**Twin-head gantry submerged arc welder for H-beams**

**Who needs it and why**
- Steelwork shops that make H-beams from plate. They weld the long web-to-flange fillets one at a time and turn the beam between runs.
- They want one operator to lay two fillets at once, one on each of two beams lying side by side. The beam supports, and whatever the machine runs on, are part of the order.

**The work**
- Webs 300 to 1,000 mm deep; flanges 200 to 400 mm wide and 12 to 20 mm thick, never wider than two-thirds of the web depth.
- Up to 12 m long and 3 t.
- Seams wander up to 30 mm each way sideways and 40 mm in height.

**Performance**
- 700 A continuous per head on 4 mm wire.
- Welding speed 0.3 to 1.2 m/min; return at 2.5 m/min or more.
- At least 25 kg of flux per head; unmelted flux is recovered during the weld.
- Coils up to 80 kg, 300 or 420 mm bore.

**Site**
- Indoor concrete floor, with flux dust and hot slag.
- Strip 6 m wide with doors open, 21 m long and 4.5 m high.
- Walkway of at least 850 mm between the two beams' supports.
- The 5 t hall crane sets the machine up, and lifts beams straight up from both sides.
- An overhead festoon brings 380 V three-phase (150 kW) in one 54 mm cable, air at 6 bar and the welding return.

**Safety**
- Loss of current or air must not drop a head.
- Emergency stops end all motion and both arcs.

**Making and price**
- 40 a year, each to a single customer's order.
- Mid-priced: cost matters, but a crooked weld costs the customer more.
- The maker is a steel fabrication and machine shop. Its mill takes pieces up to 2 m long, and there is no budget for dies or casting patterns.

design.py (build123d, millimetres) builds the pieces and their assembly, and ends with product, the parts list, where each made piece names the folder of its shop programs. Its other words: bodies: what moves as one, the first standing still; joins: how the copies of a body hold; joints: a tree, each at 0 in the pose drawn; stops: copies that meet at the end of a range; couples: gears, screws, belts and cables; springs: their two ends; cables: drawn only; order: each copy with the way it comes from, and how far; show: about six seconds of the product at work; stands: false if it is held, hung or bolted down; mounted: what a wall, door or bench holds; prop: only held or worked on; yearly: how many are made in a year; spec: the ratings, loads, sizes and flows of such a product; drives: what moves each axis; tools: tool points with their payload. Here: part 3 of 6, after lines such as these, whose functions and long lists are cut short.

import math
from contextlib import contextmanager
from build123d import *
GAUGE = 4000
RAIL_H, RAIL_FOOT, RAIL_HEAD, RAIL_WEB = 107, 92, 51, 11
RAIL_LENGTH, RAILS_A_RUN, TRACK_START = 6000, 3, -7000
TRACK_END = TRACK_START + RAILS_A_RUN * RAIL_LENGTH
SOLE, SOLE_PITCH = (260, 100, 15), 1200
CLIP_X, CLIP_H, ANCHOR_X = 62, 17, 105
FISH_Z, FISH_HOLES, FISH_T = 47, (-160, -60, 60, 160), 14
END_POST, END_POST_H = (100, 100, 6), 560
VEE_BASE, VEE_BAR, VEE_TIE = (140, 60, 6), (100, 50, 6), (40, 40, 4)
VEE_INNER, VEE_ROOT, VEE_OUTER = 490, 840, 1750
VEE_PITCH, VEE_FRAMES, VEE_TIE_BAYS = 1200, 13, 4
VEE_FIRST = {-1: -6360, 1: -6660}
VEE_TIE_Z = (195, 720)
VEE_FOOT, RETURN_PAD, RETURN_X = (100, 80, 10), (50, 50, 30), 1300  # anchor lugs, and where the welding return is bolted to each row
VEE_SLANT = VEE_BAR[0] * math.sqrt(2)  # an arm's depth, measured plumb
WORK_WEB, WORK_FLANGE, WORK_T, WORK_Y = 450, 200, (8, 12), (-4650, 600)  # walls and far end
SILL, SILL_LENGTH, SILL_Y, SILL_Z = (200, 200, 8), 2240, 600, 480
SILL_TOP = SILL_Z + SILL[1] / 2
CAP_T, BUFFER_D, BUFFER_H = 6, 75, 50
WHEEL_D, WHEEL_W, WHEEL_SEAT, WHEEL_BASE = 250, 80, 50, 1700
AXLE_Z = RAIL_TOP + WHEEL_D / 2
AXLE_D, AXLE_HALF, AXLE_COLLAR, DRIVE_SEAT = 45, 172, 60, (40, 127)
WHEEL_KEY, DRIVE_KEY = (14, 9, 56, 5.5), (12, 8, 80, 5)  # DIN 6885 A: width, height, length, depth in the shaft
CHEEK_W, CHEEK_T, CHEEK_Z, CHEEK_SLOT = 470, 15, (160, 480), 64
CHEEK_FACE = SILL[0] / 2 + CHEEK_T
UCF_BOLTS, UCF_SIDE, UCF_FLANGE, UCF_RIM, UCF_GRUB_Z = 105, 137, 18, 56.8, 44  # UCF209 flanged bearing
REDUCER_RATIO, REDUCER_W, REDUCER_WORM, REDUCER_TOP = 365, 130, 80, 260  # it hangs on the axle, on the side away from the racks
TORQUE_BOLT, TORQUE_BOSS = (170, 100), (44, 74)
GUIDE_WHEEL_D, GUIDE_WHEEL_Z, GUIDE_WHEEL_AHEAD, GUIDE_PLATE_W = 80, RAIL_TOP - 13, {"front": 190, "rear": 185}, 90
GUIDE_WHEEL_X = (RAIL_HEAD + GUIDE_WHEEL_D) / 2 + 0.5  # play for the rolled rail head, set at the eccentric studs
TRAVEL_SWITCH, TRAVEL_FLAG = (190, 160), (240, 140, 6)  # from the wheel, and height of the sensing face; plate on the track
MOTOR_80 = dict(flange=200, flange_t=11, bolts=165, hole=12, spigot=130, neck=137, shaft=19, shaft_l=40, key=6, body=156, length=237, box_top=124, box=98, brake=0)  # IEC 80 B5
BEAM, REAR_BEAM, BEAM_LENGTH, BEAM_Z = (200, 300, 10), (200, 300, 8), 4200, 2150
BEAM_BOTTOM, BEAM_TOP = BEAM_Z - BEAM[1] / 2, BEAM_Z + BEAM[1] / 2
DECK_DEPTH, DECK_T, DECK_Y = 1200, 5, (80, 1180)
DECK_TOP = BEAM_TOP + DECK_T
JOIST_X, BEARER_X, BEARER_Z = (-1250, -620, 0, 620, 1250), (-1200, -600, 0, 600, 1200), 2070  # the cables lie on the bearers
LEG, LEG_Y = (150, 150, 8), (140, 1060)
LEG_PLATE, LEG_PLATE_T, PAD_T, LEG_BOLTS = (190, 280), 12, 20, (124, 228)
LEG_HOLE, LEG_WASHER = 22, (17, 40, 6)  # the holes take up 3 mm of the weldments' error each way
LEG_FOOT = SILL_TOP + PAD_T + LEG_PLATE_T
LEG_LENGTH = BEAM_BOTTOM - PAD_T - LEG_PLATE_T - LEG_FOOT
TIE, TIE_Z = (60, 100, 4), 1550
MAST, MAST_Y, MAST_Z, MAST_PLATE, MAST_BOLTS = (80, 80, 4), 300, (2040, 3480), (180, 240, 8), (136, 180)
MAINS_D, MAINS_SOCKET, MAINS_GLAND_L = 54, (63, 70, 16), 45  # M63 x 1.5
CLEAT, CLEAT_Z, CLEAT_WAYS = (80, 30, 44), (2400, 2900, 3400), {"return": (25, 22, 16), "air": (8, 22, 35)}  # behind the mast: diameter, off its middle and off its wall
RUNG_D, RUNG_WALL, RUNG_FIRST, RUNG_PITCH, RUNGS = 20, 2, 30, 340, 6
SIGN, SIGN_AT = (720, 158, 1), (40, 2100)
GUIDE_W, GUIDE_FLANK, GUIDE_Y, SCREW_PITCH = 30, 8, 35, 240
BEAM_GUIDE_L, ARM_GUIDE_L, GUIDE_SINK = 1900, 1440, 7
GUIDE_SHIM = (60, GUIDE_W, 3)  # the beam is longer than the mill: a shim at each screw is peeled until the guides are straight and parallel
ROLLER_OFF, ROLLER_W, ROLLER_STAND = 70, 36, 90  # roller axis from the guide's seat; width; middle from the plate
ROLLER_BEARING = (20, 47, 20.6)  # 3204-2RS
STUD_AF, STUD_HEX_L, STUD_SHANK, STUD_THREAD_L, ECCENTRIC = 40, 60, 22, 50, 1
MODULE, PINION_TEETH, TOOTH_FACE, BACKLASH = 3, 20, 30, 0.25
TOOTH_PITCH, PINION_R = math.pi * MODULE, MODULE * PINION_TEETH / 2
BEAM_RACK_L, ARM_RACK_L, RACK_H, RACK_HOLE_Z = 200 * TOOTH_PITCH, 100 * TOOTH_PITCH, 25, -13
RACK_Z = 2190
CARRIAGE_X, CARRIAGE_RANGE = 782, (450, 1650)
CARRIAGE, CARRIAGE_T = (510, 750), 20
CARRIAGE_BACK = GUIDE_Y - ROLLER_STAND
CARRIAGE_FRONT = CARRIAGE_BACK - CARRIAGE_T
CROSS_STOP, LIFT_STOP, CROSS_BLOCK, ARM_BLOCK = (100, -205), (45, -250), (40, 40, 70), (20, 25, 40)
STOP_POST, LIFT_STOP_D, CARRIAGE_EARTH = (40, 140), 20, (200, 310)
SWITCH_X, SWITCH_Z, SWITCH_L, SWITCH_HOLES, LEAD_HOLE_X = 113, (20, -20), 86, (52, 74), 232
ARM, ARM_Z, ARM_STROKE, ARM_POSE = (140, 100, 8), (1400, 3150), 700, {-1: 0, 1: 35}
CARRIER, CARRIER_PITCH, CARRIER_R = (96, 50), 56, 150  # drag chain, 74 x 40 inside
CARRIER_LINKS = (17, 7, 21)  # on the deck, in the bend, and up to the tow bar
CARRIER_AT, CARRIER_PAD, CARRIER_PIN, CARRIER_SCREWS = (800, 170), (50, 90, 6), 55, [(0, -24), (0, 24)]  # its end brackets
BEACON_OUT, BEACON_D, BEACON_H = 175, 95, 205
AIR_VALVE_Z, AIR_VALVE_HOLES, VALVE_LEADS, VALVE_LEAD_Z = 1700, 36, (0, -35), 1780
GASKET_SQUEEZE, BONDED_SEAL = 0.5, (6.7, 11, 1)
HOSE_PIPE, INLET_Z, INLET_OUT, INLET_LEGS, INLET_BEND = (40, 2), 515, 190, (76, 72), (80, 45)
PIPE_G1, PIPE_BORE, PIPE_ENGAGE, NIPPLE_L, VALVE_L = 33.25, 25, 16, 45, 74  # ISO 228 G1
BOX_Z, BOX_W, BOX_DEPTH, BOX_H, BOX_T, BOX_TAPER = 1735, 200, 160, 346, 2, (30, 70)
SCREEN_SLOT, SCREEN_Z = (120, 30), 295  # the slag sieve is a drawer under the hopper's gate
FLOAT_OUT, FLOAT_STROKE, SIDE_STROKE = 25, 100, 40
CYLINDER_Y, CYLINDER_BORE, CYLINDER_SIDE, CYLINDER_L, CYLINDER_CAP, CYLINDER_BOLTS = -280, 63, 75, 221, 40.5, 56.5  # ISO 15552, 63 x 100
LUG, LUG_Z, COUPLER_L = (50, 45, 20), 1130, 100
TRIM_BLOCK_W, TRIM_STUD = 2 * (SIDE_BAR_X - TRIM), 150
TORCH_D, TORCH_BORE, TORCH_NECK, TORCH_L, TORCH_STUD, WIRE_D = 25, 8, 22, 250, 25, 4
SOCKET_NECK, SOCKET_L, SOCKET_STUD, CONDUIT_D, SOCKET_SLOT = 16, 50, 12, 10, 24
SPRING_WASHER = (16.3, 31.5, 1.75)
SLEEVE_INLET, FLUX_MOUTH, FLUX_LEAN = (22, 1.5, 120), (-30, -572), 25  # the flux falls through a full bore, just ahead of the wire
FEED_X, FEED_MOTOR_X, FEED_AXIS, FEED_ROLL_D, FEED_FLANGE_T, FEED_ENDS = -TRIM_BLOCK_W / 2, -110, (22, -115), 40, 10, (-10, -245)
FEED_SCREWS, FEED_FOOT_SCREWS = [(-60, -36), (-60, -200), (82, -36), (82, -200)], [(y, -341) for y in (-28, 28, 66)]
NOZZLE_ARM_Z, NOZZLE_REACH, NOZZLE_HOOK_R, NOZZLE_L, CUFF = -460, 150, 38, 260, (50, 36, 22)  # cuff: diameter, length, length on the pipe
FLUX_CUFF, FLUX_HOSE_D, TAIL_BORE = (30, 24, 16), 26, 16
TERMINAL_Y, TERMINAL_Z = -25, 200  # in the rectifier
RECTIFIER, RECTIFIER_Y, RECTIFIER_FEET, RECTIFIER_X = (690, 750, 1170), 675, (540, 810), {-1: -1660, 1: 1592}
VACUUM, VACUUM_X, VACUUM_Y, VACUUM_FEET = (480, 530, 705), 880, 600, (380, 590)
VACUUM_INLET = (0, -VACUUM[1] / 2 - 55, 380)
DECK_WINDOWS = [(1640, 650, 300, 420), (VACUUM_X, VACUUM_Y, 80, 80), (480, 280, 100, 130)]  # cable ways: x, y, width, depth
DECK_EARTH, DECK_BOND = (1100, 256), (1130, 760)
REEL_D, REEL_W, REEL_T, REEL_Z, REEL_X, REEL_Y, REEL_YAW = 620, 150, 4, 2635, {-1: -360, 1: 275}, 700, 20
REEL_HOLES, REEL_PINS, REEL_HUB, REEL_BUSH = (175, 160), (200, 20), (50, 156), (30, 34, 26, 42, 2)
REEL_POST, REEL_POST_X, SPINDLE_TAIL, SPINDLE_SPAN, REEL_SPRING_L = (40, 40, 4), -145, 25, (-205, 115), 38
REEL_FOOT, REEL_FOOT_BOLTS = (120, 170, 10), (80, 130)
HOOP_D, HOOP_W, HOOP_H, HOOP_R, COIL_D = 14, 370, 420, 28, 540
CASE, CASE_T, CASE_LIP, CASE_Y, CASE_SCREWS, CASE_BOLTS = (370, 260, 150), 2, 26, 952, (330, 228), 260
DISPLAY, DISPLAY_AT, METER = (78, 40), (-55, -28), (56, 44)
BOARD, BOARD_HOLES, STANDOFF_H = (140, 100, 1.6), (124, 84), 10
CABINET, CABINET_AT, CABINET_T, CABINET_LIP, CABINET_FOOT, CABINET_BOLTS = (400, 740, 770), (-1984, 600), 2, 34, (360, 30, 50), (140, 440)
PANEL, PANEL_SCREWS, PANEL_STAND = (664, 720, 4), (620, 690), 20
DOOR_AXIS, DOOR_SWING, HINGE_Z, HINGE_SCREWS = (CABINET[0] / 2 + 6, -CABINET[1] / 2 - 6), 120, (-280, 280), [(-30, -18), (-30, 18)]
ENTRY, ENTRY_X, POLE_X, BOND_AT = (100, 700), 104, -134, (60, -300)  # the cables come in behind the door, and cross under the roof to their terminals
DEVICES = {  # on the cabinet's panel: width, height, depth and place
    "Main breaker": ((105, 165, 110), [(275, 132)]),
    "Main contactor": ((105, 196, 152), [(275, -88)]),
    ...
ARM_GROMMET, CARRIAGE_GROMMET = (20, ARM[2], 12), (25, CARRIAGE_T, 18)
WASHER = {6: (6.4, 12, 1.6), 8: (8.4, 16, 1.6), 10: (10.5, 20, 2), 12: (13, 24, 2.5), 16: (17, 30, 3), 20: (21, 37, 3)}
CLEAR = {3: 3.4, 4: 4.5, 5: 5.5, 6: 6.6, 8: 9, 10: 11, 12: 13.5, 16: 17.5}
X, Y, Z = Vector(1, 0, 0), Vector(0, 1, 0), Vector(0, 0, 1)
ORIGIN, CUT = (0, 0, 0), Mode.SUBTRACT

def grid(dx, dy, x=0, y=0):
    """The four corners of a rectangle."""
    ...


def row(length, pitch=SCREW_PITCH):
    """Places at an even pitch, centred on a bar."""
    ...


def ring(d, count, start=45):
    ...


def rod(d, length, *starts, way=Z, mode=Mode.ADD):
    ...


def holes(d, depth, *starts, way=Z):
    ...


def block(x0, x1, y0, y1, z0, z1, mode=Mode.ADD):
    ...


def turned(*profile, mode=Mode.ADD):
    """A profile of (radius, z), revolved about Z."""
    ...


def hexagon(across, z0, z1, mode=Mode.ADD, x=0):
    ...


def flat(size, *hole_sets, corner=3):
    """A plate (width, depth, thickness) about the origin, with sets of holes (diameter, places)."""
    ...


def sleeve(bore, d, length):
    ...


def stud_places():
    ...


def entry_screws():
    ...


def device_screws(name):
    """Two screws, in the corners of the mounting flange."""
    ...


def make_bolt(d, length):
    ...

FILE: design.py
def make_cylinder_rod():
    """Fully out."""
    piston = CYLINDER_L - 2 * CYLINDER_CAP - FLOAT_STROKE
    with BuildPart() as plunger:
        rod(CYLINDER_BORE - 0.2, piston, (0, 0, -CYLINDER_CAP), way=-Z)
        rod(20, CYLINDER_CAP + 37 + FLOAT_STROKE, (0, 0, -CYLINDER_CAP))
        rod(16, 32, (0, 0, 37 + FLOAT_STROKE))
    return plunger.part


def make_rod_nut():
    with BuildPart() as nut:
        hexagon(24, 0, 8)
        holes(16, 8)
    return nut.part


def make_rod_coupler():
    with BuildPart() as coupler:
        turned((0, -18), (6, -18), (6, 0), (17, 0), (17, 42), (11, 48), (11, 70), (0, 70))
        hexagon(24, 70, COUPLER_L)
        holes(16, 28, (0, 0, COUPLER_L), way=-Z)
    return coupler.part


def make_air_elbow():
    with BuildPart() as elbow:
        rod(16.66, 8, way=-Z)
        hexagon(19, 0, 6)
        rod(14, 22)
        rod(14, 24, (0, 0, 14), way=X)
        hexagon(10, 22, 25)
        rod(5, 32)
        rod(11, 5, (0, 0, 32))  # the throttle's needle
    return elbow.part


def make_air_valve():
    with BuildPart() as valve:
        block(-45, 45, -11, 11, 0, 35)
        block(-78, 78, -11, 11, 4, 34)  # a coil at each end
        block(47, 76, -11, 11, 34, 56)  # the second coil's terminals are looped from the plug
        rod(20, 40, (0, 0, 35))  # regulator for the push
        rod(12, 14, (-10, -11, 22), (10, -11, 22), way=-Y)
        rod(14, 34, (0, 11, 22), way=Y)  # inlet with its non-return valve
        holes(CLEAR[4], 35, *[(k * AIR_VALVE_HOLES / 2, 0) for k in (-1, 1)])
    return valve.part


def make_air_valve_plug():
    with BuildPart() as plug:
        block(-76, -47, -11, 11, 34, 56)
    return plug.part


# Bought: wire feeder, in the guide frame's coordinates


def make_feeder_head():
    """Flange with the wire's inlet, the three-roll straightener, the sprung pressure lever and the guide tube to the torch."""
    (y, z), face, (inlet, outlet) = FEED_AXIS, FEED_X + FEED_FLANGE_T, FEED_ENDS
    with BuildPart() as head:
        block(FEED_X, face, -75, 94, -215, inlet)
        block(face, 12, -12, 12, inlet - SOCKET_STUD, inlet)
        block(face, 12, -12, 12, z - 45, z - 27)
        rod(12, z - 22 - outlet, (0, 0, outlet))
        block(face, -12, -34, -14, z - 52, z + 20)  # pressure lever
        block(face, -4, -34, -14, z - 52, z - 28)
        rod(12, 26, (-15, -y, z), way=X)
        rod(10, 50, (-10, -34, z - 40), way=-Y)  # spring stud
        rod(20, 26, (-10, -36, z - 40), way=-Y)
        rod(30, 12, (-10, -76, z - 40), way=-Y)
        for side, height in ((1, -34), (-1, -56), (1, -78)):
            rod(10, 10 - face, (face, side * 12.1, height), way=X)
            rod(20, 16, (-8, side * 12.1, height), way=X)
        holes(12, SOCKET_STUD, (0, 0, inlet), way=-Z)
        holes(WIRE_D + 1, z - outlet, (0, 0, outlet))
        holes(18.1, FEED_FLANGE_T, (FEED_X, y, z), way=X)
        holes(6, FEED_FLANGE_T, *[(FEED_X, v, w) for v, w in FEED_SCREWS], way=X)
    return head.part


def make_feeder_gear_case():
    with BuildPart() as case:
        with BuildSketch(Plane.YZ.offset(FEED_X)):
            with Locations(FEED_AXIS):
                RectangleRounded(90, 90, 8)
        extrude(amount=FEED_MOTOR_X - FEED_X)
        holes(18.1, 40, (FEED_X, *FEED_AXIS), way=-X)
    return case.part


def make_feeder_motor():
    with BuildPart() as motor:
        rod(85, 125, (FEED_MOTOR_X, *FEED_AXIS), way=-X)
        rod(72, 145, (FEED_MOTOR_X, *FEED_AXIS), way=-X)
        fillet(motor.edges().group_by(Axis.X)[0], 8)
        rod(18, 96, (FEED_MOTOR_X - 112, FEED_AXIS[0] - 48, FEED_AXIS[1]), way=Y)  # brush caps
    return motor.part


def make_feed_roll():
    with BuildPart() as roll:
        rod(18, 39.9 - FEED_X + 16, (FEED_X - 39.9, *FEED_AXIS), way=X)
        rod(FEED_ROLL_D - 0.2, 20, (-10, *FEED_AXIS), way=X)
    return roll.part


def make_pressure_roll():
    with BuildPart() as roll:
        rod(FEED_ROLL_D - 0.2, 20, (-10, -FEED_AXIS[0], FEED_AXIS[1]), way=X)
        holes(12.1, 20, (-10, -FEED_AXIS[0], FEED_AXIS[1]), way=X)
    return roll.part


def make_welding_lug():
    """Its barrel is cranked up by 45 degrees."""
    with BuildPart() as lug:
        block(-16, 28, -16, 16, 0, 6)
        block(20, 28, -16, 16, 0, 24)
        rod(26, 40, (28, 0, 22), way=(X + Z).normalized())
        holes(17, 6)
    return lug.part


def make_star_knob():
    with BuildPart() as knob:
        with BuildSketch(Plane.XY.offset(17)) as star:
            Circle(25)
            with PolarLocations(28, 7):
                Circle(7.5, mode=CUT)
            fillet(star.vertices(), 3)
        extrude(amount=17)
        rod(18, 17)
        rod(10, TRIM_STUD, way=-Z)
    return knob.part


def make_spring_washer():
    """Keeps the lug pressed while the copper heats and cools; it is drawn flat, as it is tightened"""
    return sleeve(*SPRING_WASHER)


def make_conduit_socket():
    """A hardened, bell-mouthed guide bush in an insulating body, whose collet grips the conduit."""
    with BuildPart() as socket:
        rod(12, SOCKET_STUD, way=-Z)
        rod(SOCKET_NECK, SOCKET_L)
        hexagon(19, 26, 40)
        with Locations(Plane(-Z * SOCKET_STUD, z_dir=-Z)):
            CounterSinkHole(WIRE_D / 2 + 0.5, 4.5, SOCKET_STUD + SOCKET_L, 60)
        holes(CONDUIT_D, 20, (0, 0, SOCKET_L), way=-Z)
    return socket.part


def make_wire_coil():
    return sleeve(2 * REEL_PINS[0] + REEL_PINS[1], COIL_D, REEL_W - 2 * REEL_T - 2)


# Bought: flux fittings


def make_nipple():
    return sleeve(PIPE_BORE, PIPE_G1, NIPPLE_L)


def make_flux_valve_body():
    """Flow along Z, stem toward +X."""
    with BuildPart() as body:
        hexagon(40, -VALVE_L / 2, VALVE_L / 2)
        rod(47, VALVE_L - 2 * PIPE_ENGAGE - 2, (0, 0, PIPE_ENGAGE + 1 - VALVE_L / 2))
        rod(17, 38, way=X)
        holes(PIPE_BORE, VALVE_L, (0, 0, -VALVE_L / 2))
        holes(PIPE_G1, PIPE_ENGAGE, (0, 0, -VALVE_L / 2), (0, 0, VALVE_L / 2 - PIPE_ENGAGE))
        Sphere(18.55, mode=CUT)
        holes(10.1, 38, way=X)
    return body.part


def make_flux_valve_ball():
    """Shut."""
    with BuildPart() as ball:
        Sphere(18.5)
        rod(10, 46, way=X)
        block(38.3, 50, -32, 32, -6, 6)  # wing handle
        holes(PIPE_BORE, 40, (0, -20, 0), way=Y)
    return ball.part


def make_flux_spout():
    with BuildPart() as spout:
        turned((PIPE_BORE / 2, PIPE_ENGAGE), (PIPE_BORE / 2, 0), (30, -30), (30, -37), (33, -37), (33, -28), (20, -4), (20, 0), (PIPE_G1 / 2, 0), (PIPE_G1 / 2, PIPE_ENGAGE))
    return spout.part


def make_hose_tail():
    with BuildPart() as tail:
        rod(PIPE_G1, PIPE_ENGAGE)
        hexagon(36, -8, 0)
        rod(SLEEVE_INLET[0], 40, way=-Z)
        holes(TAIL_BORE, 40 + PIPE_ENGAGE, (0, 0, -40))
    return tail.part


def hose_cuff(size, pipe):
    """The hose's end with its clip; the pipe ends on z = 0."""
    d, length, grip = size
    with BuildPart() as cuff:
        rod(d, length, (0, 0, -grip))
        rod(10, 24, (d / 2 + 2, -12, -grip / 2), way=Y)  # worm of the clip
        holes(pipe, length, (0, 0, -grip))
    return cuff.part


def make_hose_cuff():
    return hose_cuff(CUFF, HOSE_PIPE[0])


def make_flux_cuff():
    return hose_cuff(FLUX_CUFF, SLEEVE_INLET[0])


def make_bonded_seal():
    return sleeve(*BONDED_SEAL)


def make_flux_screen():
    """A drawer with a floor of woven wire, whose ends shut the box's slots; the mesh is drawn coarse"""
    x, y, high = BOX_W / 2, SCREEN_SLOT[0] / 2 - 0.5, SCREEN_SLOT[1] - 0.5
    with BuildPart() as screen:
        block(-x, x, -y, y, 0, high)
        block(2 - x, x - 2, 1 - y, y - 1, 1.5, high, CUT)
        with BuildSketch():
            with GridLocations(16, 16, 12, 7):
                Rectangle(13, 13)
        extrude(amount=1.5, mode=CUT)
        block(x, x + 2, -y - 6, y + 6, -6, high + 6)
        block(x + 2, x + 16, -30, 30, high - 12, high)  # grip
        block(x + 2, x + 14, -30, 30, high - 12, high - 2, CUT)
    return screen.part


# Bought: rectifier and vacuum unit; each stands on z = 0 with its front toward -Y


def skids(feet, reach):
    for x in (-feet[0] / 2, feet[0] / 2):
        block(x - 25, x + 25, -feet[1] / 2 - 22, feet[1] / 2 + 22, 0, 6)
        block(x - 25, x + 25, -reach, reach, 0, 40)
    holes(CLEAR[10], 6, *grid(*feet))


def rectifier_face():
    return 12 - RECTIFIER[1] / 2


def make_rectifier_case():
    w, depth, high = RECTIFIER[0] / 2, RECTIFIER[1] / 2, RECTIFIER[2]
    with BuildPart() as case:
        block(-w, w, -depth, depth, 40, high)
        fillet(case.edges().filter_by(Axis.Z), 15)
        block(18 - w, w - 18, 16 - depth, depth - 16, 46, high - 4, CUT)
        block(60 - w, w - 60, -depth, rectifier_face(), 40, high - 20, CUT)  # the front lies between the corner posts
        for k in (-1, 1):
            block(k * w, k * (w - 14), 60 - depth, depth - 60, 80, high - 40, CUT)
        with BuildSketch(Plane.YZ):
            with Locations((0, 330), (0, 850)):
                with GridLocations(270, 36, 2, 7):
                    Rectangle(220, 10)  # louvres
        extrude(amount=w, both=True, mode=CUT)
        with BuildSketch(Plane.XZ.offset(-depth)):
            with Locations((0, 850)):
                with GridLocations(1, 18, 1, 16):
                    Rectangle(300, 8)  # fan grille
        extrude(amount=20, mode=CUT)
        block(-150, 150, TERMINAL_Y - 30, TERMINAL_Y + 30, 40, 46, CUT)  # the cables come up from below
        skids(RECTIFIER_FEET, depth)
        with Locations(*[Plane((x, y, high + 30), z_dir=Y) for x, y in ((90 - w, 70 - depth), (w - 90, depth - 70))]):
            Torus(25, 7)  # lifting eyes
    return case.part


def make_rectifier_panel():
    return flat((RECTIFIER[0] - 124, 235, 3))


def make_rectifier_meter():
    with BuildPart() as meter:
        add(flat((80, 80, 14), corner=4))
        block(-35, 35, -12, 35, 11, 14, CUT)
    return meter.part


def make_rectifier_dial():
    return flat((70, 47, 2), corner=0)


def lamp():
    with BuildPart() as lens:
        turned((0, 0), (17, 0), (17, 8), (12, 16), (0, 16))
    return lens.part


def make_rectifier_green_lamp():
    return lamp()


def make_rectifier_amber_lamp():
    return lamp()


def make_rectifier_red_lamp():
    return lamp()


def make_rectifier_knob():
    with BuildPart() as knob:
        turned((0, 0), (28, 0), (28, 4), (18, 6), (16, 24), (0, 24))
    return knob.part


def make_rectifier_toggle():
    with BuildPart() as toggle:
        turned((0, 0), (9, 0), (9, 5), (3, 5), (4, 22), (0, 22))
    return toggle.part


def make_rectifier_transformer():
    with BuildPart() as transformer:
        block(-270, 270, -70, 70, 0, 520)
        for x in (-180, 0, 180):
            with BuildSketch(Plane.XY.offset(100)):
                with Locations((x, 0)):
                    RectangleRounded(170, 250, 50)
            extrude(amount=320)
    return transformer.part


def make_rectifier_choke():
    with BuildPart() as choke:
        block(-170, 170, -50, 50, 0, 300)
        rod(220, 180, (0, 0, 60))
    return choke.part


def make_rectifier_stack():
    """Six thyristors on their heat sink."""
    with BuildPart() as stack:
        block(-240, 240, -110, 110, 0, 20)
        with Locations((0, 0, 80)):
            with GridLocations(40, 1, 12, 1):
                Box(6, 220, 120)
        rod(60, 30, *[(x, -110, 60) for x in range(-200, 201, 80)], way=-Y)
    return stack.part


def make_rectifier_terminals():
    with BuildPart() as board:
        block(-170, 170, -35, 35, 46, TERMINAL_Z + 30)
        block(-158, 158, -35, 35, 46, TERMINAL_Z, CUT)
    return board.part


def make_rectifier_fan():
    with BuildPart() as fan:
        add(sleeve(320, 340, 90))
        rod(110, 90)
        with Locations((0, 0, 45)):
            with PolarLocations(106, 5):
                Box(112, 70, 4, rotation=(30, 0, 0))
    return fan.part


def make_vacuum_case():
    w, depth, high = VACUUM[0] / 2, VACUUM[1] / 2, VACUUM[2]
    with BuildPart() as case:
        block(-w, w, -depth, depth, 40, high - 18)
        block(-w - 6, w + 6, -depth - 6, depth + 6, high - 18, high)  # lid
        fillet(case.edges().filter_by(Axis.Z), 10)
        rod(60, 85, (0, -depth, 270), way=-Y)  # inlet elbow
        rod(HOSE_PIPE[0], 110, VACUUM_INLET, way=-Z)
        block(4 - w, w - 4, 4 - depth, depth - 4, 44, high - 4, CUT)
        holes(50, 84, (0, 4 - depth, 270), way=-Y)
        holes(HOSE_PIPE[0] - 4, 110, VACUUM_INLET, way=-Z)
        with BuildSketch(Plane.XZ.offset(-depth)):
            with Locations((0, 200)):
                with GridLocations(1, 24, 1, 8):
                    Rectangle(300, 10)  # exhaust
        extrude(amount=4, mode=CUT)
        holes(22, 4, (0, 0, 40))
        skids(VACUUM_FEET, depth)
    return case.part


def make_vacuum_blower():
    with BuildPart() as blower:
        block(-110, 110, -130, 130, 0, 60)
        rod(320, 100, (0, -130, 175), way=Y)
        rod(190, 300, (0, -100, 140), way=Y)
    return blower.part


def make_vacuum_filter():
    return sleeve(200, 320, 300)


# Bought: controls. Panel parts stand on z = 0, the panel's face.


def make_beacon_base():
    with BuildPart() as base:
        turned((0, -22), (6, -22), (6, 0), (14, 0), (14, 40), (BEACON_D / 2, 45), (BEACON_D / 2, 105), (0, 105))
    return base.part


def make_beacon_lens():
    with BuildPart() as lens:
        rod(BEACON_D, BEACON_H - 105, (0, 0, 105))
        fillet(lens.edges().group_by(Axis.Z)[-1], 32)
    return lens.part


def panel_device(*front):
    """A 22 mm device: threaded barrel, contact block, and its own front."""
    with BuildPart() as device:
        turned((0, -42), (9, -42), (9, -16), (11, -16), (11, 0), *front)
    return device.part


def make_button():
    return panel_device((14.5, 0), (14.5, 8), (11.5, 9), (11.5, 11), (0, 11))


def make_stop_button():
    return panel_device((14.5, 0), (14.5, 16), (20, 18), (20, 28), (14, 34), (0, 35))


def make_current_knob():
    return panel_device((22, 0), (22, 4), (15, 6), (14, 24), (0, 24))


def make_speed_knob():
    return make_current_knob()


def make_breaker_handle():
    with BuildPart() as handle:
        add(panel_device((30, 0), (30, 8), (0, 8)))
        block(-8, 8, -32, 32, 8, 26)
        block(-11, 11, -4.2, 4.2, -42, -22, CUT)  # the fork that takes the breaker's shaft as the door shuts
    return handle.part


def make_breaker_shaft():
    return flat((8, 8, CABINET[0] - PANEL_STAND - PANEL[2] - DEVICES["Main breaker"][0][2] - 25), corner=0)


def make_hinge_frame_leaf():
    """About the hinge's pin, as it stands on the cabinet."""
    with BuildPart() as leaf:
        block(-41, -6.5, 3, 6, -30, 30)
        for z in (-30, 10.1):
            block(-6.5, 0, 3, 6, z, z + 19.9)
            rod(10, 19.9, (0, 0, z))
            with Locations(Rot(0, 0, -DOOR_SWING)):
                block(-1, 3, 0, 12, z, z + 19.9)  # the open door's stop
        rod(5, 60, (0, 0, -30))
        holes(CLEAR[4], 3, *[(x, 3, z) for x, z in HINGE_SCREWS], way=Y)
    return leaf.part


def make_hinge_door_leaf():
    with BuildPart() as leaf:
        block(-4, -1, 6.5, 36, -30, 30)
        block(-4, -1, 0, 6.5, -10, 10)
        rod(10, 20, (0, 0, -10))
        holes(5.1, 20, (0, 0, -10))
    return leaf.part


def make_door_lock():
    with BuildPart() as lock:
        turned((6.05, -18), (11, -18), (11, 0), (14, 0), (13, 4), (6.05, 4))
    return lock.part


def make_door_lock_tongue():
    """Shut: it reaches along X, behind the cabinet's lip."""
    lip = -2 * CABINET_T
    with BuildPart() as tongue:
        rod(12, 25, (0, 0, -21))
        block(-9, 27, -9, 9, -21.1, -18.1)
        block(24, 27, -9, 9, -21.1, lip)
        block(24, 40, -9, 9, lip - 3, lip)
        block(-4, 4, -1, 1, 1, 4, CUT)  # for the key
    return tongue.part


def make_gland():
    with BuildPart() as gland:
        turned((7.5, -12), (11, -12), (11, 0), (13, 0), (13, 18), (9.5, 25), (7.5, 25))
        hexagon(27, 0, 5)
        holes(15, 5)
    return gland.part


def make_panel_nut():
    with BuildPart() as nut:
        hexagon(28, 0, 5)
        holes(22, 5)
    return nut.part


def snap_in(size):
    w, h = size[0] / 2 - 0.2, size[1] / 2 - 0.2
    with BuildPart() as meter:
        block(-w, w, -h, h, -45, 0)
        block(-w - 3, w + 3, -h - 3, h + 3, 0, 5)
        with BuildSketch(Plane.XZ):
            Polygon((w, -CASE_T), (-w, -CASE_T), (-w - 0.7, -CASE_T), (-w, -12), (w, -12), (w + 0.7, -CASE_T), align=None)  # barbs
        extrude(amount=6, both=True)
        for k in (-1, 1):
            block(k * (w - 1.2), k * (w - 4), -h, h, -0.5, -25, CUT)  # the clips spring into these slots
        block(3 - w, w - 3, 3 - h, h - 3, 4, 5, CUT)
    return meter.part


def make_speed_display():
    return snap_in(DISPLAY)


def make_panel_meter():
    return snap_in(METER)


def make_standoff():
    with BuildPart() as post:
        hexagon(5.5, 0, STANDOFF_H)
        rod(3, 6, way=-Z)
        holes(3, 7, (0, 0, STANDOFF_H), way=-Z)
    return post.part


def make_earth_stud():
    return make_bolt(6, 16)


def make_serrated_washer():
    return sleeve(6.4, 11, 1)


def make_earth_lug():
    with BuildPart() as lug:
        rod(12, 1.5)
        block(-3.5, 3.5, 0, 12, 0, 1.5)
        rod(7, 12, (0, 10, 3.6), way=Y)
        holes(6.4, 1.5)
    return lug.part


def make_bond_stud():
    return make_bolt(10, 25)


def make_bond_washer():
    return sleeve(10.5, 18, 1)


def make_bond_lug():
    with BuildPart() as lug:
        rod(24, 4)
        block(-8, 8, 0, 22, 0, 4)
        rod(16.5, 26, (0, 18, 8.5), way=Y)
        holes(10.5, 4)
    return lug.part


def make_rung_plug():
    bore = RUNG_D / 2 - RUNG_WALL
    with BuildPart() as plug:
        turned((0, -12), (bore - 0.5, -12), (bore + 0.04, -11), (bore + 0.04, 0), (RUNG_D / 2, 0), (RUNG_D / 2 - 1, 2), (0, 2))
    return plug.part


def grommet(size):
    """The wall's outer face lies on z = 0."""
    r, wall, bore = size[0] / 2, size[1], size[2] / 2
    with BuildPart() as rubber:
        turned((bore, 2), (r + 2, 2), (r + 2, 0), (r, 0), (r, -wall), (r + 1.5, -wall), (r, -wall - 2), (bore, -wall - 2))
    return rubber.part


def make_arm_grommet():
    return grommet(ARM_GROMMET)


def make_carriage_grommet():
    return grommet(CARRIAGE_GROMMET)


def edge_bush(w, h, radius, depth):
    """It lines the mouth of a tube or a window; its ribs are drawn as a tight fit"""
    with BuildPart() as bush:
        with BuildSketch():
            RectangleRounded(w + 7, h + 7, radius + 3.5)
        extrude(amount=3)
        with BuildSketch():
            RectangleRounded(w + 0.08, h + 0.08, radius + 0.04)
        extrude(amount=-depth)
        with BuildSketch(Plane.XY.offset(3)):
            RectangleRounded(w - 3, h - 3, radius - 1.5)
        extrude(amount=-depth - 3, mode=CUT)
    return bush.part


def make_mast_bush():
    return edge_bush(MAST[0] - 2 * MAST[2], MAST[1] - 2 * MAST[2], MAST[2], 15)


def make_arm_bush():
    return edge_bush(ARM[0] - 2 * ARM[2], ARM[1] - 2 * ARM[2], ARM[2], 15)


def make_deck_bush():
    return edge_bush(*DECK_WINDOWS[2][2:], 20, 15)


def make_panel_spacer():
    with BuildPart() as post:
        hexagon(13, 0, PANEL_STAND)
        holes(6, PANEL_STAND)
    return post.part


def entry_holes():
    """Each cable's way, over the device that it goes to: its size and place."""
    above = lambda name, d, *places: [(d, (u, y + v)) for y, _ in DEVICES[name][1] for u, v in places]
    small = above("Terminal strip", 14, *[(x, y) for y in row(242, 22) for x in (-10, 10)])
    return {"mains": above("Main breaker", MAINS_D + 1, (0, 0)), "rectifier": above("Rectifier breaker", 31, (0, 0)), "bond": [(16, (x, 15)) for x in (-12, 12)], "small": small}


def make_cable_entry():
    return flat((*ENTRY, 14), (CLEAR[4], entry_screws()), *[(d, [place]) for ways in entry_holes().values() for d, place in ways], corner=5)


def make_gland_socket():
    return sleeve(*MAINS_SOCKET)


def make_mains_gland():
    """The festoon's cable runs through it, unbroken, to the main breaker."""
    r, bore = MAINS_SOCKET[0] / 2, MAINS_D / 2
    with BuildPart() as gland:
        turned((0, -15), (r, -15), (r, 0), (36, 0), (36, MAINS_GLAND_L - 12), (bore + 3, MAINS_GLAND_L), (0, MAINS_GLAND_L))
        hexagon(75, 0, 8)
        hexagon(75, 14, 30)
        holes(MAINS_D, MAINS_GLAND_L + 15, (0, 0, -15))
    return gland.part


def make_cable_cleat():
    with BuildPart() as cleat:
        add(flat(CLEAT, (CLEAR[6], [(0, 0)]), corner=0))
        for d, x, z in CLEAT_WAYS.values():
            holes(d, CLEAT[1], *[(k * x, -CLEAT[1] / 2, z) for k in (-1, 1)], way=Y)
    return cleat.part


def carrier_line():
    """The drag chain's middle, from its fixed pin: along the deck and round the bend."""
    run, bend = (links * CARRIER_PITCH for links in CARRIER_LINKS[:2])
    with BuildLine(mode=Mode.PRIVATE) as middle:
        Line(ORIGIN, (run, 0))
        JernArc((run, 0), X, CARRIER_R, math.degrees(bend / CARRIER_R))
    return middle.wire()


def make_drag_chain():
    """Links with their pins and crossbars, on the fixed end bracket; Z lies across it."""
    half, high, line, count = CARRIER[0] / 2, CARRIER[1] / 2, carrier_line(), sum(CARRIER_LINKS[:2])
    pins = [line @ (k / count) for k in range(count + 1)]
    links = [Plane((a + b) / 2, x_dir=b - a, z_dir=Z) for a, b in zip(pins, pins[1:])]
    with BuildPart() as chain:
        for places, outside, edge in ((links[::2], half - 4, high - 1), (links[1::2], half, high)):
            with BuildSketch() as plates:
                with Locations(*places):
                    SlotCenterToCenter(CARRIER_PITCH, 2 * edge)
            with BuildSketch() as windows:
                with Locations(*places):
                    Rectangle(2 * CARRIER_PITCH - 4, 2 * edge - 8)
                    with Locations((-CARRIER_PITCH / 2 - 4, 0), (CARRIER_PITCH / 2 + 4, 0)):
                        Rectangle(CARRIER_PITCH - 12, 2 * edge + 1)
            with BuildPart():
                extrude(plates.sketch, outside, both=True)
                extrude(windows.sketch, outside - 4.5, both=True, mode=CUT)
        for k in (-1, 1):
            holes(14, 2, *[pin + Z * k * half for pin in pins[1:]], way=-k * Z)
        add(make_chain_bracket())
    return chain.part


def make_chain_bracket():
    """The last link swivels on its pin, which lies on the origin."""
    half, high = CARRIER[0] / 2, CARRIER[1] / 2
    floor, heel = CARRIER_PAD[2] - high, -CARRIER_PIN - CARRIER_PAD[0] / 2
    with BuildPart() as bracket:
        block(heel, -high - 5, floor, floor + 3, -half - 1, half + 1)
        for k in (-1, 1):
            block(heel, 0, floor, -floor, k * (half - 6), k * (half + 1))
        holes(CLEAR[5], 3, *[(-CARRIER_PIN, floor, z) for _, z in CARRIER_SCREWS], way=Y)
    return bracket.part


def make_button_terminals():
    with BuildPart() as module:
        add(flat(BOARD, (3.2, grid(*BOARD_HOLES))))
        block(-55, 55, -45, 45, BOARD[2], 8)
    return module.part


def make_device(name):
    """Switchgear: a flange, a body, and a row of terminals at top and bottom."""
    w, h, depth = DEVICES[name][0]
    with BuildPart() as device:
        add(flat((w, h, 4), (CLEAR[4], device_screws(name)), corner=2))
        block(-w / 2, w / 2, 13 - h / 2, h / 2 - 13, 4, 0.7 * depth)
        block(-w / 2, w / 2, -0.22 * h, 0.22 * h, 4, depth)
        if h > 60:
            holes(6, 4, *[(x, k * (0.36 * h - 6.5), 0.7 * depth) for x in row(w - 10, w / 4) for k in (-1, 1)], way=-Z)
    return device.part


# Assembly. The bench notes each copy as it is fitted: its place, its body, the way it comes in and what holds it.


def at(x, y, z, way=Z, along=None):
    """A place whose Z points along way, and whose X along "along"."""
    return Location(Plane((x, y, z), x_dir=along, z_dir=way))


def rounded(vector):
    return [round(c, 4) + 0 for c in vector]

class Bench:
    def __init__(self):
        self.places, self.bodies, self.steps = {}, {"track": []}, []
        self.joins, self.joints, self.couples, self.stops, self.springs, self.drives, self.tools, self.cables = ([] for _ in range(8))
        self.frame, self.body, self.batch = Location(), "track", None

    def point(self, *xyz):
        return rounded((self.frame * Pos(*xyz)).position)

    def direction(self, way):
        return rounded((self.frame * Pos(way)).position - self.frame.position)

    @contextmanager
    def on(self, body=None, frame=Location()):
        before = self.body, self.frame
        self.body, self.frame = body or self.body, self.frame * frame
        yield
        self.body, self.frame = before

    def step(self, names, way, travel):
        path = {"path": [self.direction(move) for move in way]} if isinstance(way, list) else {"from": self.direction(way), "travel": travel or 80}
        self.steps.append({"put": names, **path})

    @contextmanager
    def group(self, name, way, travel=None):
        """What is built aside, and then brought in as one."""
        outer, self.steps = self.steps, []
        yield
        outer.append({"group": name, "steps": self.steps})
        self.steps = outer
        self.step(["@" + name], way, travel)

    @contextmanager
    def together(self, way, travel=None):
        """One step for the parts of a unit, or for copies that don't touch."""
        self.batch = []
        yield
        names, self.batch = self.batch, None
        self.step(names, way, travel)

    def put(self, piece, place, way=None, travel=None, body=None, **joins):
        """Fits one copy, from its own +Z unless a way is given, and joins it: weld=copy or [copies]."""
        self.places.setdefault(piece, []).append(self.frame * place)
        name = f"{piece}-{len(self.places[piece])}"
        self.bodies.setdefault(body or self.body, []).append(name)
        self.joins += [[name, other, how] for how, others in joins.items() for other in ([others] if isinstance(others, str) else others)]
        if self.batch is None:
            self.step([name], way or Plane(place).z_dir, travel)
        else:
            self.batch.append(name)
        return name

    def each(self, piece, places, way=None, travel=None, **joins):
        with self.together(way or Plane(places[0]).z_dir, travel):
            return [self.put(piece, place, **joins) for place in places]

    def screws(self, piece, face, places, z=0, travel=None):
        """Screws, nuts or washers at places on a face, z above it."""
        return self.each(piece, [face * Pos(x, y, z) for x, y in places], travel=travel)

    def joint(self, name, kind, point, axis, on=None, **words):
        self.joints.append({"name": name, "type": kind, "on": on or self.body, "moves": name, "at": self.point(*point), "axis": self.direction(axis), **words})

    def couple(self, follows, drive, between, **words):
        self.couples.append({"follows": follows, "drive": drive, "between": between, **words})

    def stop(self, joint, value, *between):
        self.stops.append({"joint": joint, "at": round(value, 3), "between": list(between)})


bench = Bench()
put, each, screws, joint, couple = bench.put, bench.each, bench.screws, bench.joint, bench.couple
SIDES = {-1: "left", 1: "right"}
BETWEEN_RACKS = {-1: -250, 1: 1600}  # travel that brings a head clear of the racks and the work
LEG_JOINTS = {(s, y, end): [] for s in SIDES for y in LEG_Y for end in ("foot", "top")}  # the pad and the plate that meet there
FRONT = at(0, 0, 0, -Y, X)  # a face toward the viewer, with x across and y up


def clinch(sheet, face, places, wall):
    """Nuts pressed into the back of a sheet."""
    each("Clinch nut M4", [face * at(x, y, -wall, -Z) for x, y in places], press=sheet)


def lay_track():
    soles = [TRACK_START + SOLE_PITCH * (k + 0.5) for k in range(round((TRACK_END - TRACK_START) / SOLE_PITCH))]
    runs, butts = [s * GAUGE / 2 for s in SIDES], [TRACK_START + k * RAIL_LENGTH for k in range(1, RAILS_A_RUN)]
    soles = sorted(soles + butts)
    plates = each("Sole plate", [Pos(x, y, 0) for x in runs for y in soles])
    for x in runs:
        for y, k in ((TRACK_START, -1), (TRACK_END, 1)):
            foot = put("End foot", Pos(x, y + k * END_POST[1] / 2, 0))
            put("End post", Pos(x, y + k * END_POST[1] / 2, SOLE[2]), weld=foot)
    for k in (0, len(soles) - 1):
        put("Travel flag", at(runs[0] - SOLE[0] / 2, soles[k], SOLE[2] + TRAVEL_FLAG[1] / 2, X, Y), Z, weld=plates[k])
    for k in range(RAILS_A_RUN):
        each("Rail", [Pos(x, TRACK_START + k * RAIL_LENGTH, SOLE[2]) for x in runs])
    joints = [(x, y) for x in runs for y in butts]
    for k in (-1, 1):
        each("Fishplate", [at(x + k * RAIL_WEB / 2, y, SOLE[2] + FISH_Z, k * X, Y) for x, y in joints])
    for k, piece in ((1, "Bolt M16x60"), (-1, "Lock nut M16")):
        each(piece, [at(x + k * (RAIL_WEB / 2 + FISH_T), y + hole, SOLE[2] + FISH_Z, k * X) for x, y in joints for hole in FISH_HOLES])
    clips = [at(x + k * CLIP_X, y, SOLE[2], Z, k * X) for x in runs for y in soles for k in (-1, 1)]
    each("Rail clip", clips)
    each("Bolt M12x30", [clip * Pos(0, 0, CLIP_H) for clip in clips])


def return_seat(s):
    """On the last frame of a row, where the hall's festoon begins."""
    y = VEE_FIRST[s] + (VEE_FRAMES - 1) * VEE_PITCH + s * (VEE_BAR[1] - VEE_BASE[1]) / 2
    return at(s * RETURN_X, y, VEE_BASE[0] + RETURN_PAD[2], Z, Y)


def build_racks():
    """Both rows are alike; the left one is turned end for end."""
    top, flange = VEE_BASE[0], VEE_BAR[1] / 2
    for s in SIDES:
        with bench.on(frame=at(0, VEE_FIRST[s] + (VEE_FRAMES - 1) * VEE_PITCH * (s < 0), 0, Z, s * X)):
            frames = [k * VEE_PITCH + flange for k in range(VEE_FRAMES)]
            standing = lambda x, y, z, way: at(x, y, z, way, (-Y).cross(way))
            bases = each("Vee base", [standing(VEE_INNER, y, top / 2, X) for y in frames], Z)
            with bench.together(Z):
                for y, base in zip(frames, bases):
                    for x in (VEE_INNER + VEE_FOOT[0] / 2, VEE_OUTER - VEE_FOOT[0] / 2):
                        put("Vee foot", Pos(x, y + VEE_FOOT[1] / 2, 0), weld=base)
            for size, tip, k, tie_z in (("short", VEE_INNER, -1, VEE_TIE_Z[0]), ("long", VEE_OUTER, 1, VEE_TIE_Z[1])):
                with bench.together(Z):
                    posts = [put(f"Vee {size} post", standing(tip - k * VEE_BAR[0] / 2, y, top, Z), weld=base) for y, base in zip(frames, bases)]
                for bay in range(0, VEE_FRAMES - 1, VEE_TIE_BAYS):
                    put("Vee tie", at(tip - k * VEE_BAR[0], bay * VEE_PITCH, tie_z, Y, -k * X), Z, weld=posts[bay : bay + VEE_TIE_BAYS + 1])
                with bench.together(Z):
                    arms = [put(f"Vee {size} arm", standing(VEE_ROOT + k * VEE_SLANT / 2, y, top, (Z + k * X).normalized()), weld=[base, post]) for y, base, post in zip(frames, bases, posts)]
        put("Return pad", return_seat(s) * Pos(0, 0, -RETURN_PAD[2]), weld=bases[-(s > 0)])
        for piece, z in (("Welding lug", 0), ("Spring washer", 6), ("Bolt M16x35", 6 + SPRING_WASHER[2])):
            put(piece, return_seat(s) * Pos(0, 0, z))
    under = [arm for k, arm in enumerate(arms) if WORK_Y[0] < VEE_FIRST[1] + k * VEE_PITCH < WORK_Y[1]]
    put("H beam", at(VEE_ROOT, WORK_Y[1], top, -Y, (X + Z).normalized()), Z, rests=under)


def fit_roller(name, piece, seat, slide=None, track=None):
    """A roller on its eccentric stud; seat is the plate's hole, with X along the track."""
    with bench.on(frame=seat * Pos(ECCENTRIC, 0, 0)):
        low, high = ROLLER_STAND - ROLLER_BEARING[2] / 2, ROLLER_STAND + ROLLER_BEARING[2] / 2
        with bench.group(name + " on stud", Z):
            stud = put("Roller stud", Pos())
            with bench.group(name, Z):
                wheel = put(piece, Pos(0, 0, ROLLER_STAND), body=name)
                with bench.together(Z):
                    put("Roller bearing outer", Pos(0, 0, low), body=name, press=wheel)
                    put("Roller bearing inner", Pos(0, 0, low), press=stud)
                put("Bore circlip", Pos(0, 0, high + 0.05), body=name, snap=wheel)
            put("Stud circlip", Pos(0, 0, high + 0.05), snap=stud)
        put("Lock nut M20", at(-ECCENTRIC, 0, -CARRIAGE_T, -Z))
        joint(name, "hinge", (0, 0, ROLLER_STAND), Z)
        if track:
            couple(name, slide, [wheel, track], friction=True)


def fit_motor(kind, place, name):
    with bench.together(Plane(place).z_dir * -1):
        parts = {part: put(f"{kind} motor {part}", place) for part in ("housing", "stator", "cowl", *["brake"] * (kind == "Lift"))}
        return [parts["stator"], put(f"{kind} motor rotor", place, body=name)]


def bolt_flange(piece, face, motor, room):
    """Its bolts come in from the sides."""
    with bench.on(frame=face):
        for k in (-1, 1):
            each(piece, [Pos(x, y) for x, y in ring(motor["bolts"], 4) if k * x > 0], [Z * room, k * X * 200])


def rail_under(s, y):
    return f"Rail-{2 * int((y - TRACK_START) // RAIL_LENGTH) + (s + 3) // 2}"


def fit_wheel(s, y, name, driven):
    """Z runs outboard along the axle, and Y points up."""
    with bench.on(frame=at(s * GAUGE / 2, y, AXLE_Z, s * X, s * Y)):
        with bench.group(name, -Y), bench.on(name):
            shaft = put("Drive axle" if driven else "Idler axle", Pos())
            put("Wheel key", at(WHEEL_SEAT / 2 - WHEEL_KEY[3], 0, 0, X, Z))
            wheel = put("Wheel", Pos(), press=shaft)
        for k in (-1, 1):
            face = at(0, 0, k * CHEEK_FACE, k * Z, k * X)
            with bench.together(k * Z):
                put("Axle bearing housing", face)
                put("Axle bearing insert", face, body=name)
            screws("Bolt M14x35", face, grid(UCF_BOLTS, UCF_BOLTS), UCF_FLANGE)
            put("Set screw M8x6", face * at(AXLE_D / 2 + 5.99, 0, UCF_GRUB_Z, X), body=name)
        joint(name, "hinge", ORIGIN, Z)
        couple(name, "travel", [wheel, rail_under(s, y)], friction=True)


def drive_frame(s):
    """Z runs outboard from the rear axle's shoulder, and Y points up."""
    return at(s * (GAUGE / 2 + AXLE_HALF), SILL_Y + WHEEL_BASE / 2, AXLE_Z, s * X, s * Y)


def travel_motor_place():
    return at(-REDUCER_WORM, REDUCER_TOP, REDUCER_W / 2, -Y, Z)


def fit_travel_drive(s, wheel):
    """Motor and shaft-mounted reducer"""
    rotor, flange = f"{SIDES[s]} travel rotor", travel_motor_place()
    with bench.on(frame=drive_frame(s)):
        put("Drive key", at(DRIVE_SEAT[0] / 2 - DRIVE_KEY[3], 0, REDUCER_W / 2, X, Z), body=wheel)
        with bench.group(f"{SIDES[s]} gearmotor", Z, REDUCER_W + 10):
            with bench.together(Z):
                put("Travel reducer case", Pos())
                gears = [put("Travel reducer input", flange * Rot(180, 0, 0), body=rotor), put("Travel reducer output", Pos(), body=wheel)]
            motor = fit_motor("Travel", flange, rotor)
            bolt_flange("Bolt M10x25", flange * at(0, 0, -MOTOR_80["flange_t"], -Z, X), MOTOR_80, 27)
        put("Large washer", Pos(0, 0, REDUCER_W), body=wheel)
        put("Bolt M12x30", Pos(0, 0, REDUCER_W + 4), body=wheel)  # it only keeps the reducer on; the key takes the torque
        put("Bolt M16x90", Pos(*TORQUE_BOLT, CHEEK_FACE - AXLE_HALF + TORQUE_BOSS[1]), travel=100)
        joint(rotor, "hinge", flange.position, Y)
        couple(rotor, wheel, gears, ratio=REDUCER_RATIO, unit=True)
    return motor


def bolt_leg_plates(faces, way=None):
    for piece, z in (("Leg washer", 0), ("Bolt M16x35", LEG_WASHER[2])):
        each(piece, [face * Pos(x, y, z) for face in faces for x, y in grid(*LEG_BOLTS)], way)


def fit_switch(piece, seat):
    put(piece, seat)
    screws("Cap screw M5x40", seat, [(x, 0) for x in SWITCH_HOLES], 30)


def travel_switches():
    return [at(-GAUGE / 2 - CHEEK_FACE, SILL_Y + k * (WHEEL_BASE / 2 - TRAVEL_SWITCH[0]), TRAVEL_SWITCH[1], -X, Z) for k in (-1, 1)]


def build_travel_beam(s):
    x, side = s * GAUGE / 2, SIDES[s]
    wheels = {"front": SILL_Y - WHEEL_BASE / 2, "rear": SILL_Y + WHEEL_BASE / 2}
    ends = {-1: SILL_Y - SILL_LENGTH / 2, 1: SILL_Y + SILL_LENGTH / 2}
    guide_seats = []
    with bench.group(f"{side} travel beam", Z):
        sill = put("Sill", at(x, ends[-1], SILL_Z, Y, X))
        for k, y in ends.items():
            put("Sill cap", at(x, y, SILL_Z, k * Y, X), weld=sill)
        for (end, y), k in zip(wheels.items(), ends):
            kinds = {-s: "Cheek", s: "Switch cheek" if s < 0 or end == "rear" else "Cheek"}
            cheeks = [put(kinds[j], at(x + j * CHEEK_FACE - CHEEK_T * (j > 0), y, AXLE_Z, X, Y), j * X, weld=sill) for j in (-1, 1)]
            if s > 0:
                under = GUIDE_WHEEL_Z + ROLLER_STAND
                put("Guide wheel plate", Pos(x, y + k * GUIDE_WHEEL_AHEAD[end], under), -Z, weld=cheeks)
                guide_seats += [(f"{end} guide wheel {n}", at(x + j * GUIDE_WHEEL_X, y + k * GUIDE_WHEEL_AHEAD[end], under, -Z, Y)) for n, j in ((1, -1), (2, 1))]
        for y in LEG_Y:
            LEG_JOINTS[s, y, "foot"].append(put("Leg pad", Pos(x, y, SILL_TOP), weld=sill))
        if s < 0:
            each("Cabinet foot", [Pos(CABINET_AT[0], CABINET_AT[1] + k * CABINET_BOLTS[1] / 2, SILL_TOP) for k in (-1, 1)], weld=sill)
        buffers = [put("Buffer", at(x, y + k * 12, SILL_Z, k * Y)) for k, y in ends.items()]
        for name, seat in guide_seats:
            fit_roller(name, "Guide wheel", seat)
        for end, y in wheels.items():
            fit_wheel(s, y, f"{side} {end} wheel", end == "rear")
        motor = fit_travel_drive(s, f"{side} rear wheel")
        for seat in travel_switches() * (s < 0):
            fit_switch("Limit switch", seat)
    travel = [TRACK_START - ends[-1] + 12 + BUFFER_H, TRACK_END - ends[1] - 12 - BUFFER_H]
    if s < 0:
        joint("travel", "slide", (0, SILL_Y, AXLE_Z), Y, on="track", range=travel, lifts_off=True)
        for value, buffer, post in zip(travel, buffers, ("End post-1", "End post-2")):
            bench.stop("travel", value, buffer, post)
    bench.drives.append({"joint": "travel", "by": motor, "rated": 1700, "peak": 2600, "speed": 50, "brake": False})  # one on each side; the wheel's grip sets the force


def build_side_frame(s):
    x, legs = s * GAUGE / 2, []
    with bench.group(f"{SIDES[s]} side frame", Z):
        for piece, y in zip(("Front leg", "Rear leg"), LEG_Y):
            with bench.group(f"{SIDES[s]} {piece.lower()}", Y):
                legs.append(put(piece, at(x, y, LEG_FOOT, Z, s * X)))
                for end, place in (("foot", at(x, y, LEG_FOOT, -Z, X)), ("top", Pos(x, y, LEG_FOOT + LEG_LENGTH))):
                    LEG_JOINTS[s, y, end].append(put("Leg plate", place, weld=legs[-1]))
            if y == LEG_Y[0]:
                tie = put("Leg tie", at(x, y + LEG[1] / 2, TIE_Z, Y, X), weld=legs[0])
        bench.joins.append([legs[1], tie, "weld"])
    bolt_leg_plates([Pos(x, y, LEG_FOOT) for y in LEG_Y])


def mesh(centre, axis, toward, gap):
    """A pinion's place, turned so that a tooth stands in the rack's gap; gap leads from the pitch point to it."""
    return at(*centre, axis, toward.rotate(Axis(ORIGIN, axis), math.degrees(gap.dot(axis.cross(toward)) / PINION_R)))


def carriage_face(s, y=CARRIAGE_FRONT):
    return Pos(s * CARRIAGE_X, y, BEAM_Z) * FRONT


def build_deck():
    half = BEAM_LENGTH / 2 - CAP_T
    front = put("Front beam", at(-half, BEAM[0] / 2, BEAM_Z, X, Y))
    cross = [put(piece, at(s * GAUGE / 2, BEAM[0], BEAM_Z, Y, X), weld=front) for s, piece in zip(SIDES, ("Side beam", "Mast beam"))]
    cross += each("Joist", [at(x - VEE_BAR[1] / 2, BEAM[0], BEAM_TOP - VEE_BAR[0] / 2, Y, Z) for x in JOIST_X], weld=front)
    cross += each("Joist", [at(x, BEAM[0], BEARER_Z, Y, X) for x in BEARER_X], weld=front)
    rear = put("Rear beam", at(-half, DECK_DEPTH - BEAM[0] / 2, BEAM_Z, X, Y), Y, weld=cross)
    for s in SIDES:
        for beam, y, leg_y in zip((front, rear), (BEAM[0] / 2, DECK_DEPTH - BEAM[0] / 2), LEG_Y):
            put("Beam cap", at(s * half, y, BEAM_Z, s * X, s * Y), weld=beam)
            LEG_JOINTS[s, leg_y, "top"].append(put("Leg pad", at(s * GAUGE / 2, leg_y, BEAM_BOTTOM, -Z, X), weld=beam))
    blocks = {s: each("Cross stop", [at(s * (x + CROSS_STOP[0] + k * (STOP_POST[0] + CROSS_BLOCK[0]) / 2), 80, BEAM_BOTTOM, -Z, X) for x, k in zip(CARRIAGE_RANGE, (-1, 1))], weld=front) for s in SIDES}
    for s in SIDES:
        plate = put("Deck plate", at(0, 0, BEAM_TOP + DECK_T * (s < 0), s * Z, s * X), Z, weld=[front, rear])
        feet = grid(*RECTIFIER_FEET, RECTIFIER_X[s], RECTIFIER_Y) + grid(*VACUUM_FEET, s * VACUUM_X, VACUUM_Y)
        each("Deck pad", [Pos(x, y, DECK_TOP) for x, y in feet], weld=plate)
        with bench.on(frame=reel_frame(s)):
            each("Deck pad", [Pos(x, y, DECK_TOP - REEL_Z) for x, y in grid(*REEL_FOOT_BOLTS, REEL_POST_X)], weld=plate)
        put("Deck bush", Pos(s * DECK_WINDOWS[2][0], DECK_WINDOWS[2][1], DECK_TOP), press=plate)
        put("Carrier pad", Pos(s * CARRIER_AT[0], CARRIER_AT[1], DECK_TOP), weld=plate)
        fit_earth_stud(at(s * DECK_EARTH[0], DECK_EARTH[1], BEAM_TOP, -Z, -s * Y), DECK_T)
        fit_bond_stud(at(s * DECK_BOND[0], DECK_BOND[1], DECK_TOP, Z, -X), DECK_T)
    guides = {}
    for k in (-1, 1):
        for s in SIDES:
            seat = at(s * BEAM_GUIDE_L / 2, GUIDE_Y, BEAM_Z + k * (BEAM[1] / 2 + GUIDE_SHIM[2]), k * Z, X)
            screws("Guide shim", seat, [(x, 0) for x in row(BEAM_GUIDE_L)], -GUIDE_SHIM[2])
            guides[s, k] = put("Beam guide", seat)
            screws("Cap screw M6x35", seat, [(x, 0) for x in row(BEAM_GUIDE_L)], GUIDE_W - GUIDE_SINK)
    racks = {s: fit_rack("Beam rack", BEAM_RACK_L, at(s * BEAM_RACK_L / 2, -TOOTH_FACE / 2, RACK_Z, -Z, -X)) for s in SIDES}
    put("Sign", Pos(SIGN_AT[0], 0, SIGN_AT[1]) * FRONT, glue=front)  # on foam tape
    for s in SIDES:
        name = f"{SIDES[s]} carriage"
        with bench.on(name), bench.group(name, s * X, BEAM_LENGTH / 2):
            plate = put("Carriage plate", at(s * CARRIAGE_X, CARRIAGE_BACK if s > 0 else CARRIAGE_FRONT, BEAM_Z, -s * Y, s * X))
            put("Carriage grommet", carriage_face(s) * Pos(s * LEAD_HOLE_X, 0), snap=plate)
            fit_earth_lug(at(s * (CARRIAGE_X + CARRIAGE_EARTH[0]), CARRIAGE_BACK, BEAM_Z + CARRIAGE_EARTH[1], Y, s * Z), "Bolt M6x12")
            for n, (x, z) in enumerate(stud_places()[0], 1):
                fit_roller(f"{SIDES[s]} beam roller {n}", "V roller", at(s * (CARRIAGE_X + x), CARRIAGE_BACK, BEAM_Z + z, Y, X), name, guides[s, z / abs(z)])
            for n, (x, z) in enumerate(stud_places()[1], 1):
                fit_roller(f"{SIDES[s]} arm roller {n}", "V roller", at(s * (CARRIAGE_X + x), CARRIAGE_FRONT, BEAM_Z + z, -Y, Z), f"{SIDES[s]} lift", f"Arm guide-{s + 2 + (s * x > 0)}")
        post = put("Stop post", at(s * (CARRIAGE_X + CROSS_STOP[0]), CARRIAGE_BACK, BEAM_Z + CROSS_STOP[1], Y), body=name)
        put("Bolt M16x40", carriage_face(s) * Pos(s * CROSS_STOP[0], CROSS_STOP[1]), body=name)
        travel = [x - CARRIAGE_X for x in CARRIAGE_RANGE]
        joint(name, "slide", (s * CARRIAGE_X, GUIDE_Y, BEAM_Z), s * X, range=travel, after={f"{SIDES[s]} lift": ARM_STROKE / 2 - ARM_POSE[s], "travel": BETWEEN_RACKS[s]}, holds_by=[f"Cross worm-{(s + 3) // 2}", f"Cross reducer case-{(s + 3) // 2}"])
        for value, stop in zip(travel, blocks[s]):
            bench.stop(name, value, post, stop)
    return racks


def fit_rack(piece, length, place):
    rack = put(piece, place, Plane(place).y_dir * -1)
    for screw, under in (("Washer M6", 0), ("Cap screw M6x40", WASHER[6][2])):
        each(screw, [place * at(x, -TOOTH_FACE / 2 - under, RACK_HOLE_Z, -Y) for x in row(length)])
    return rack
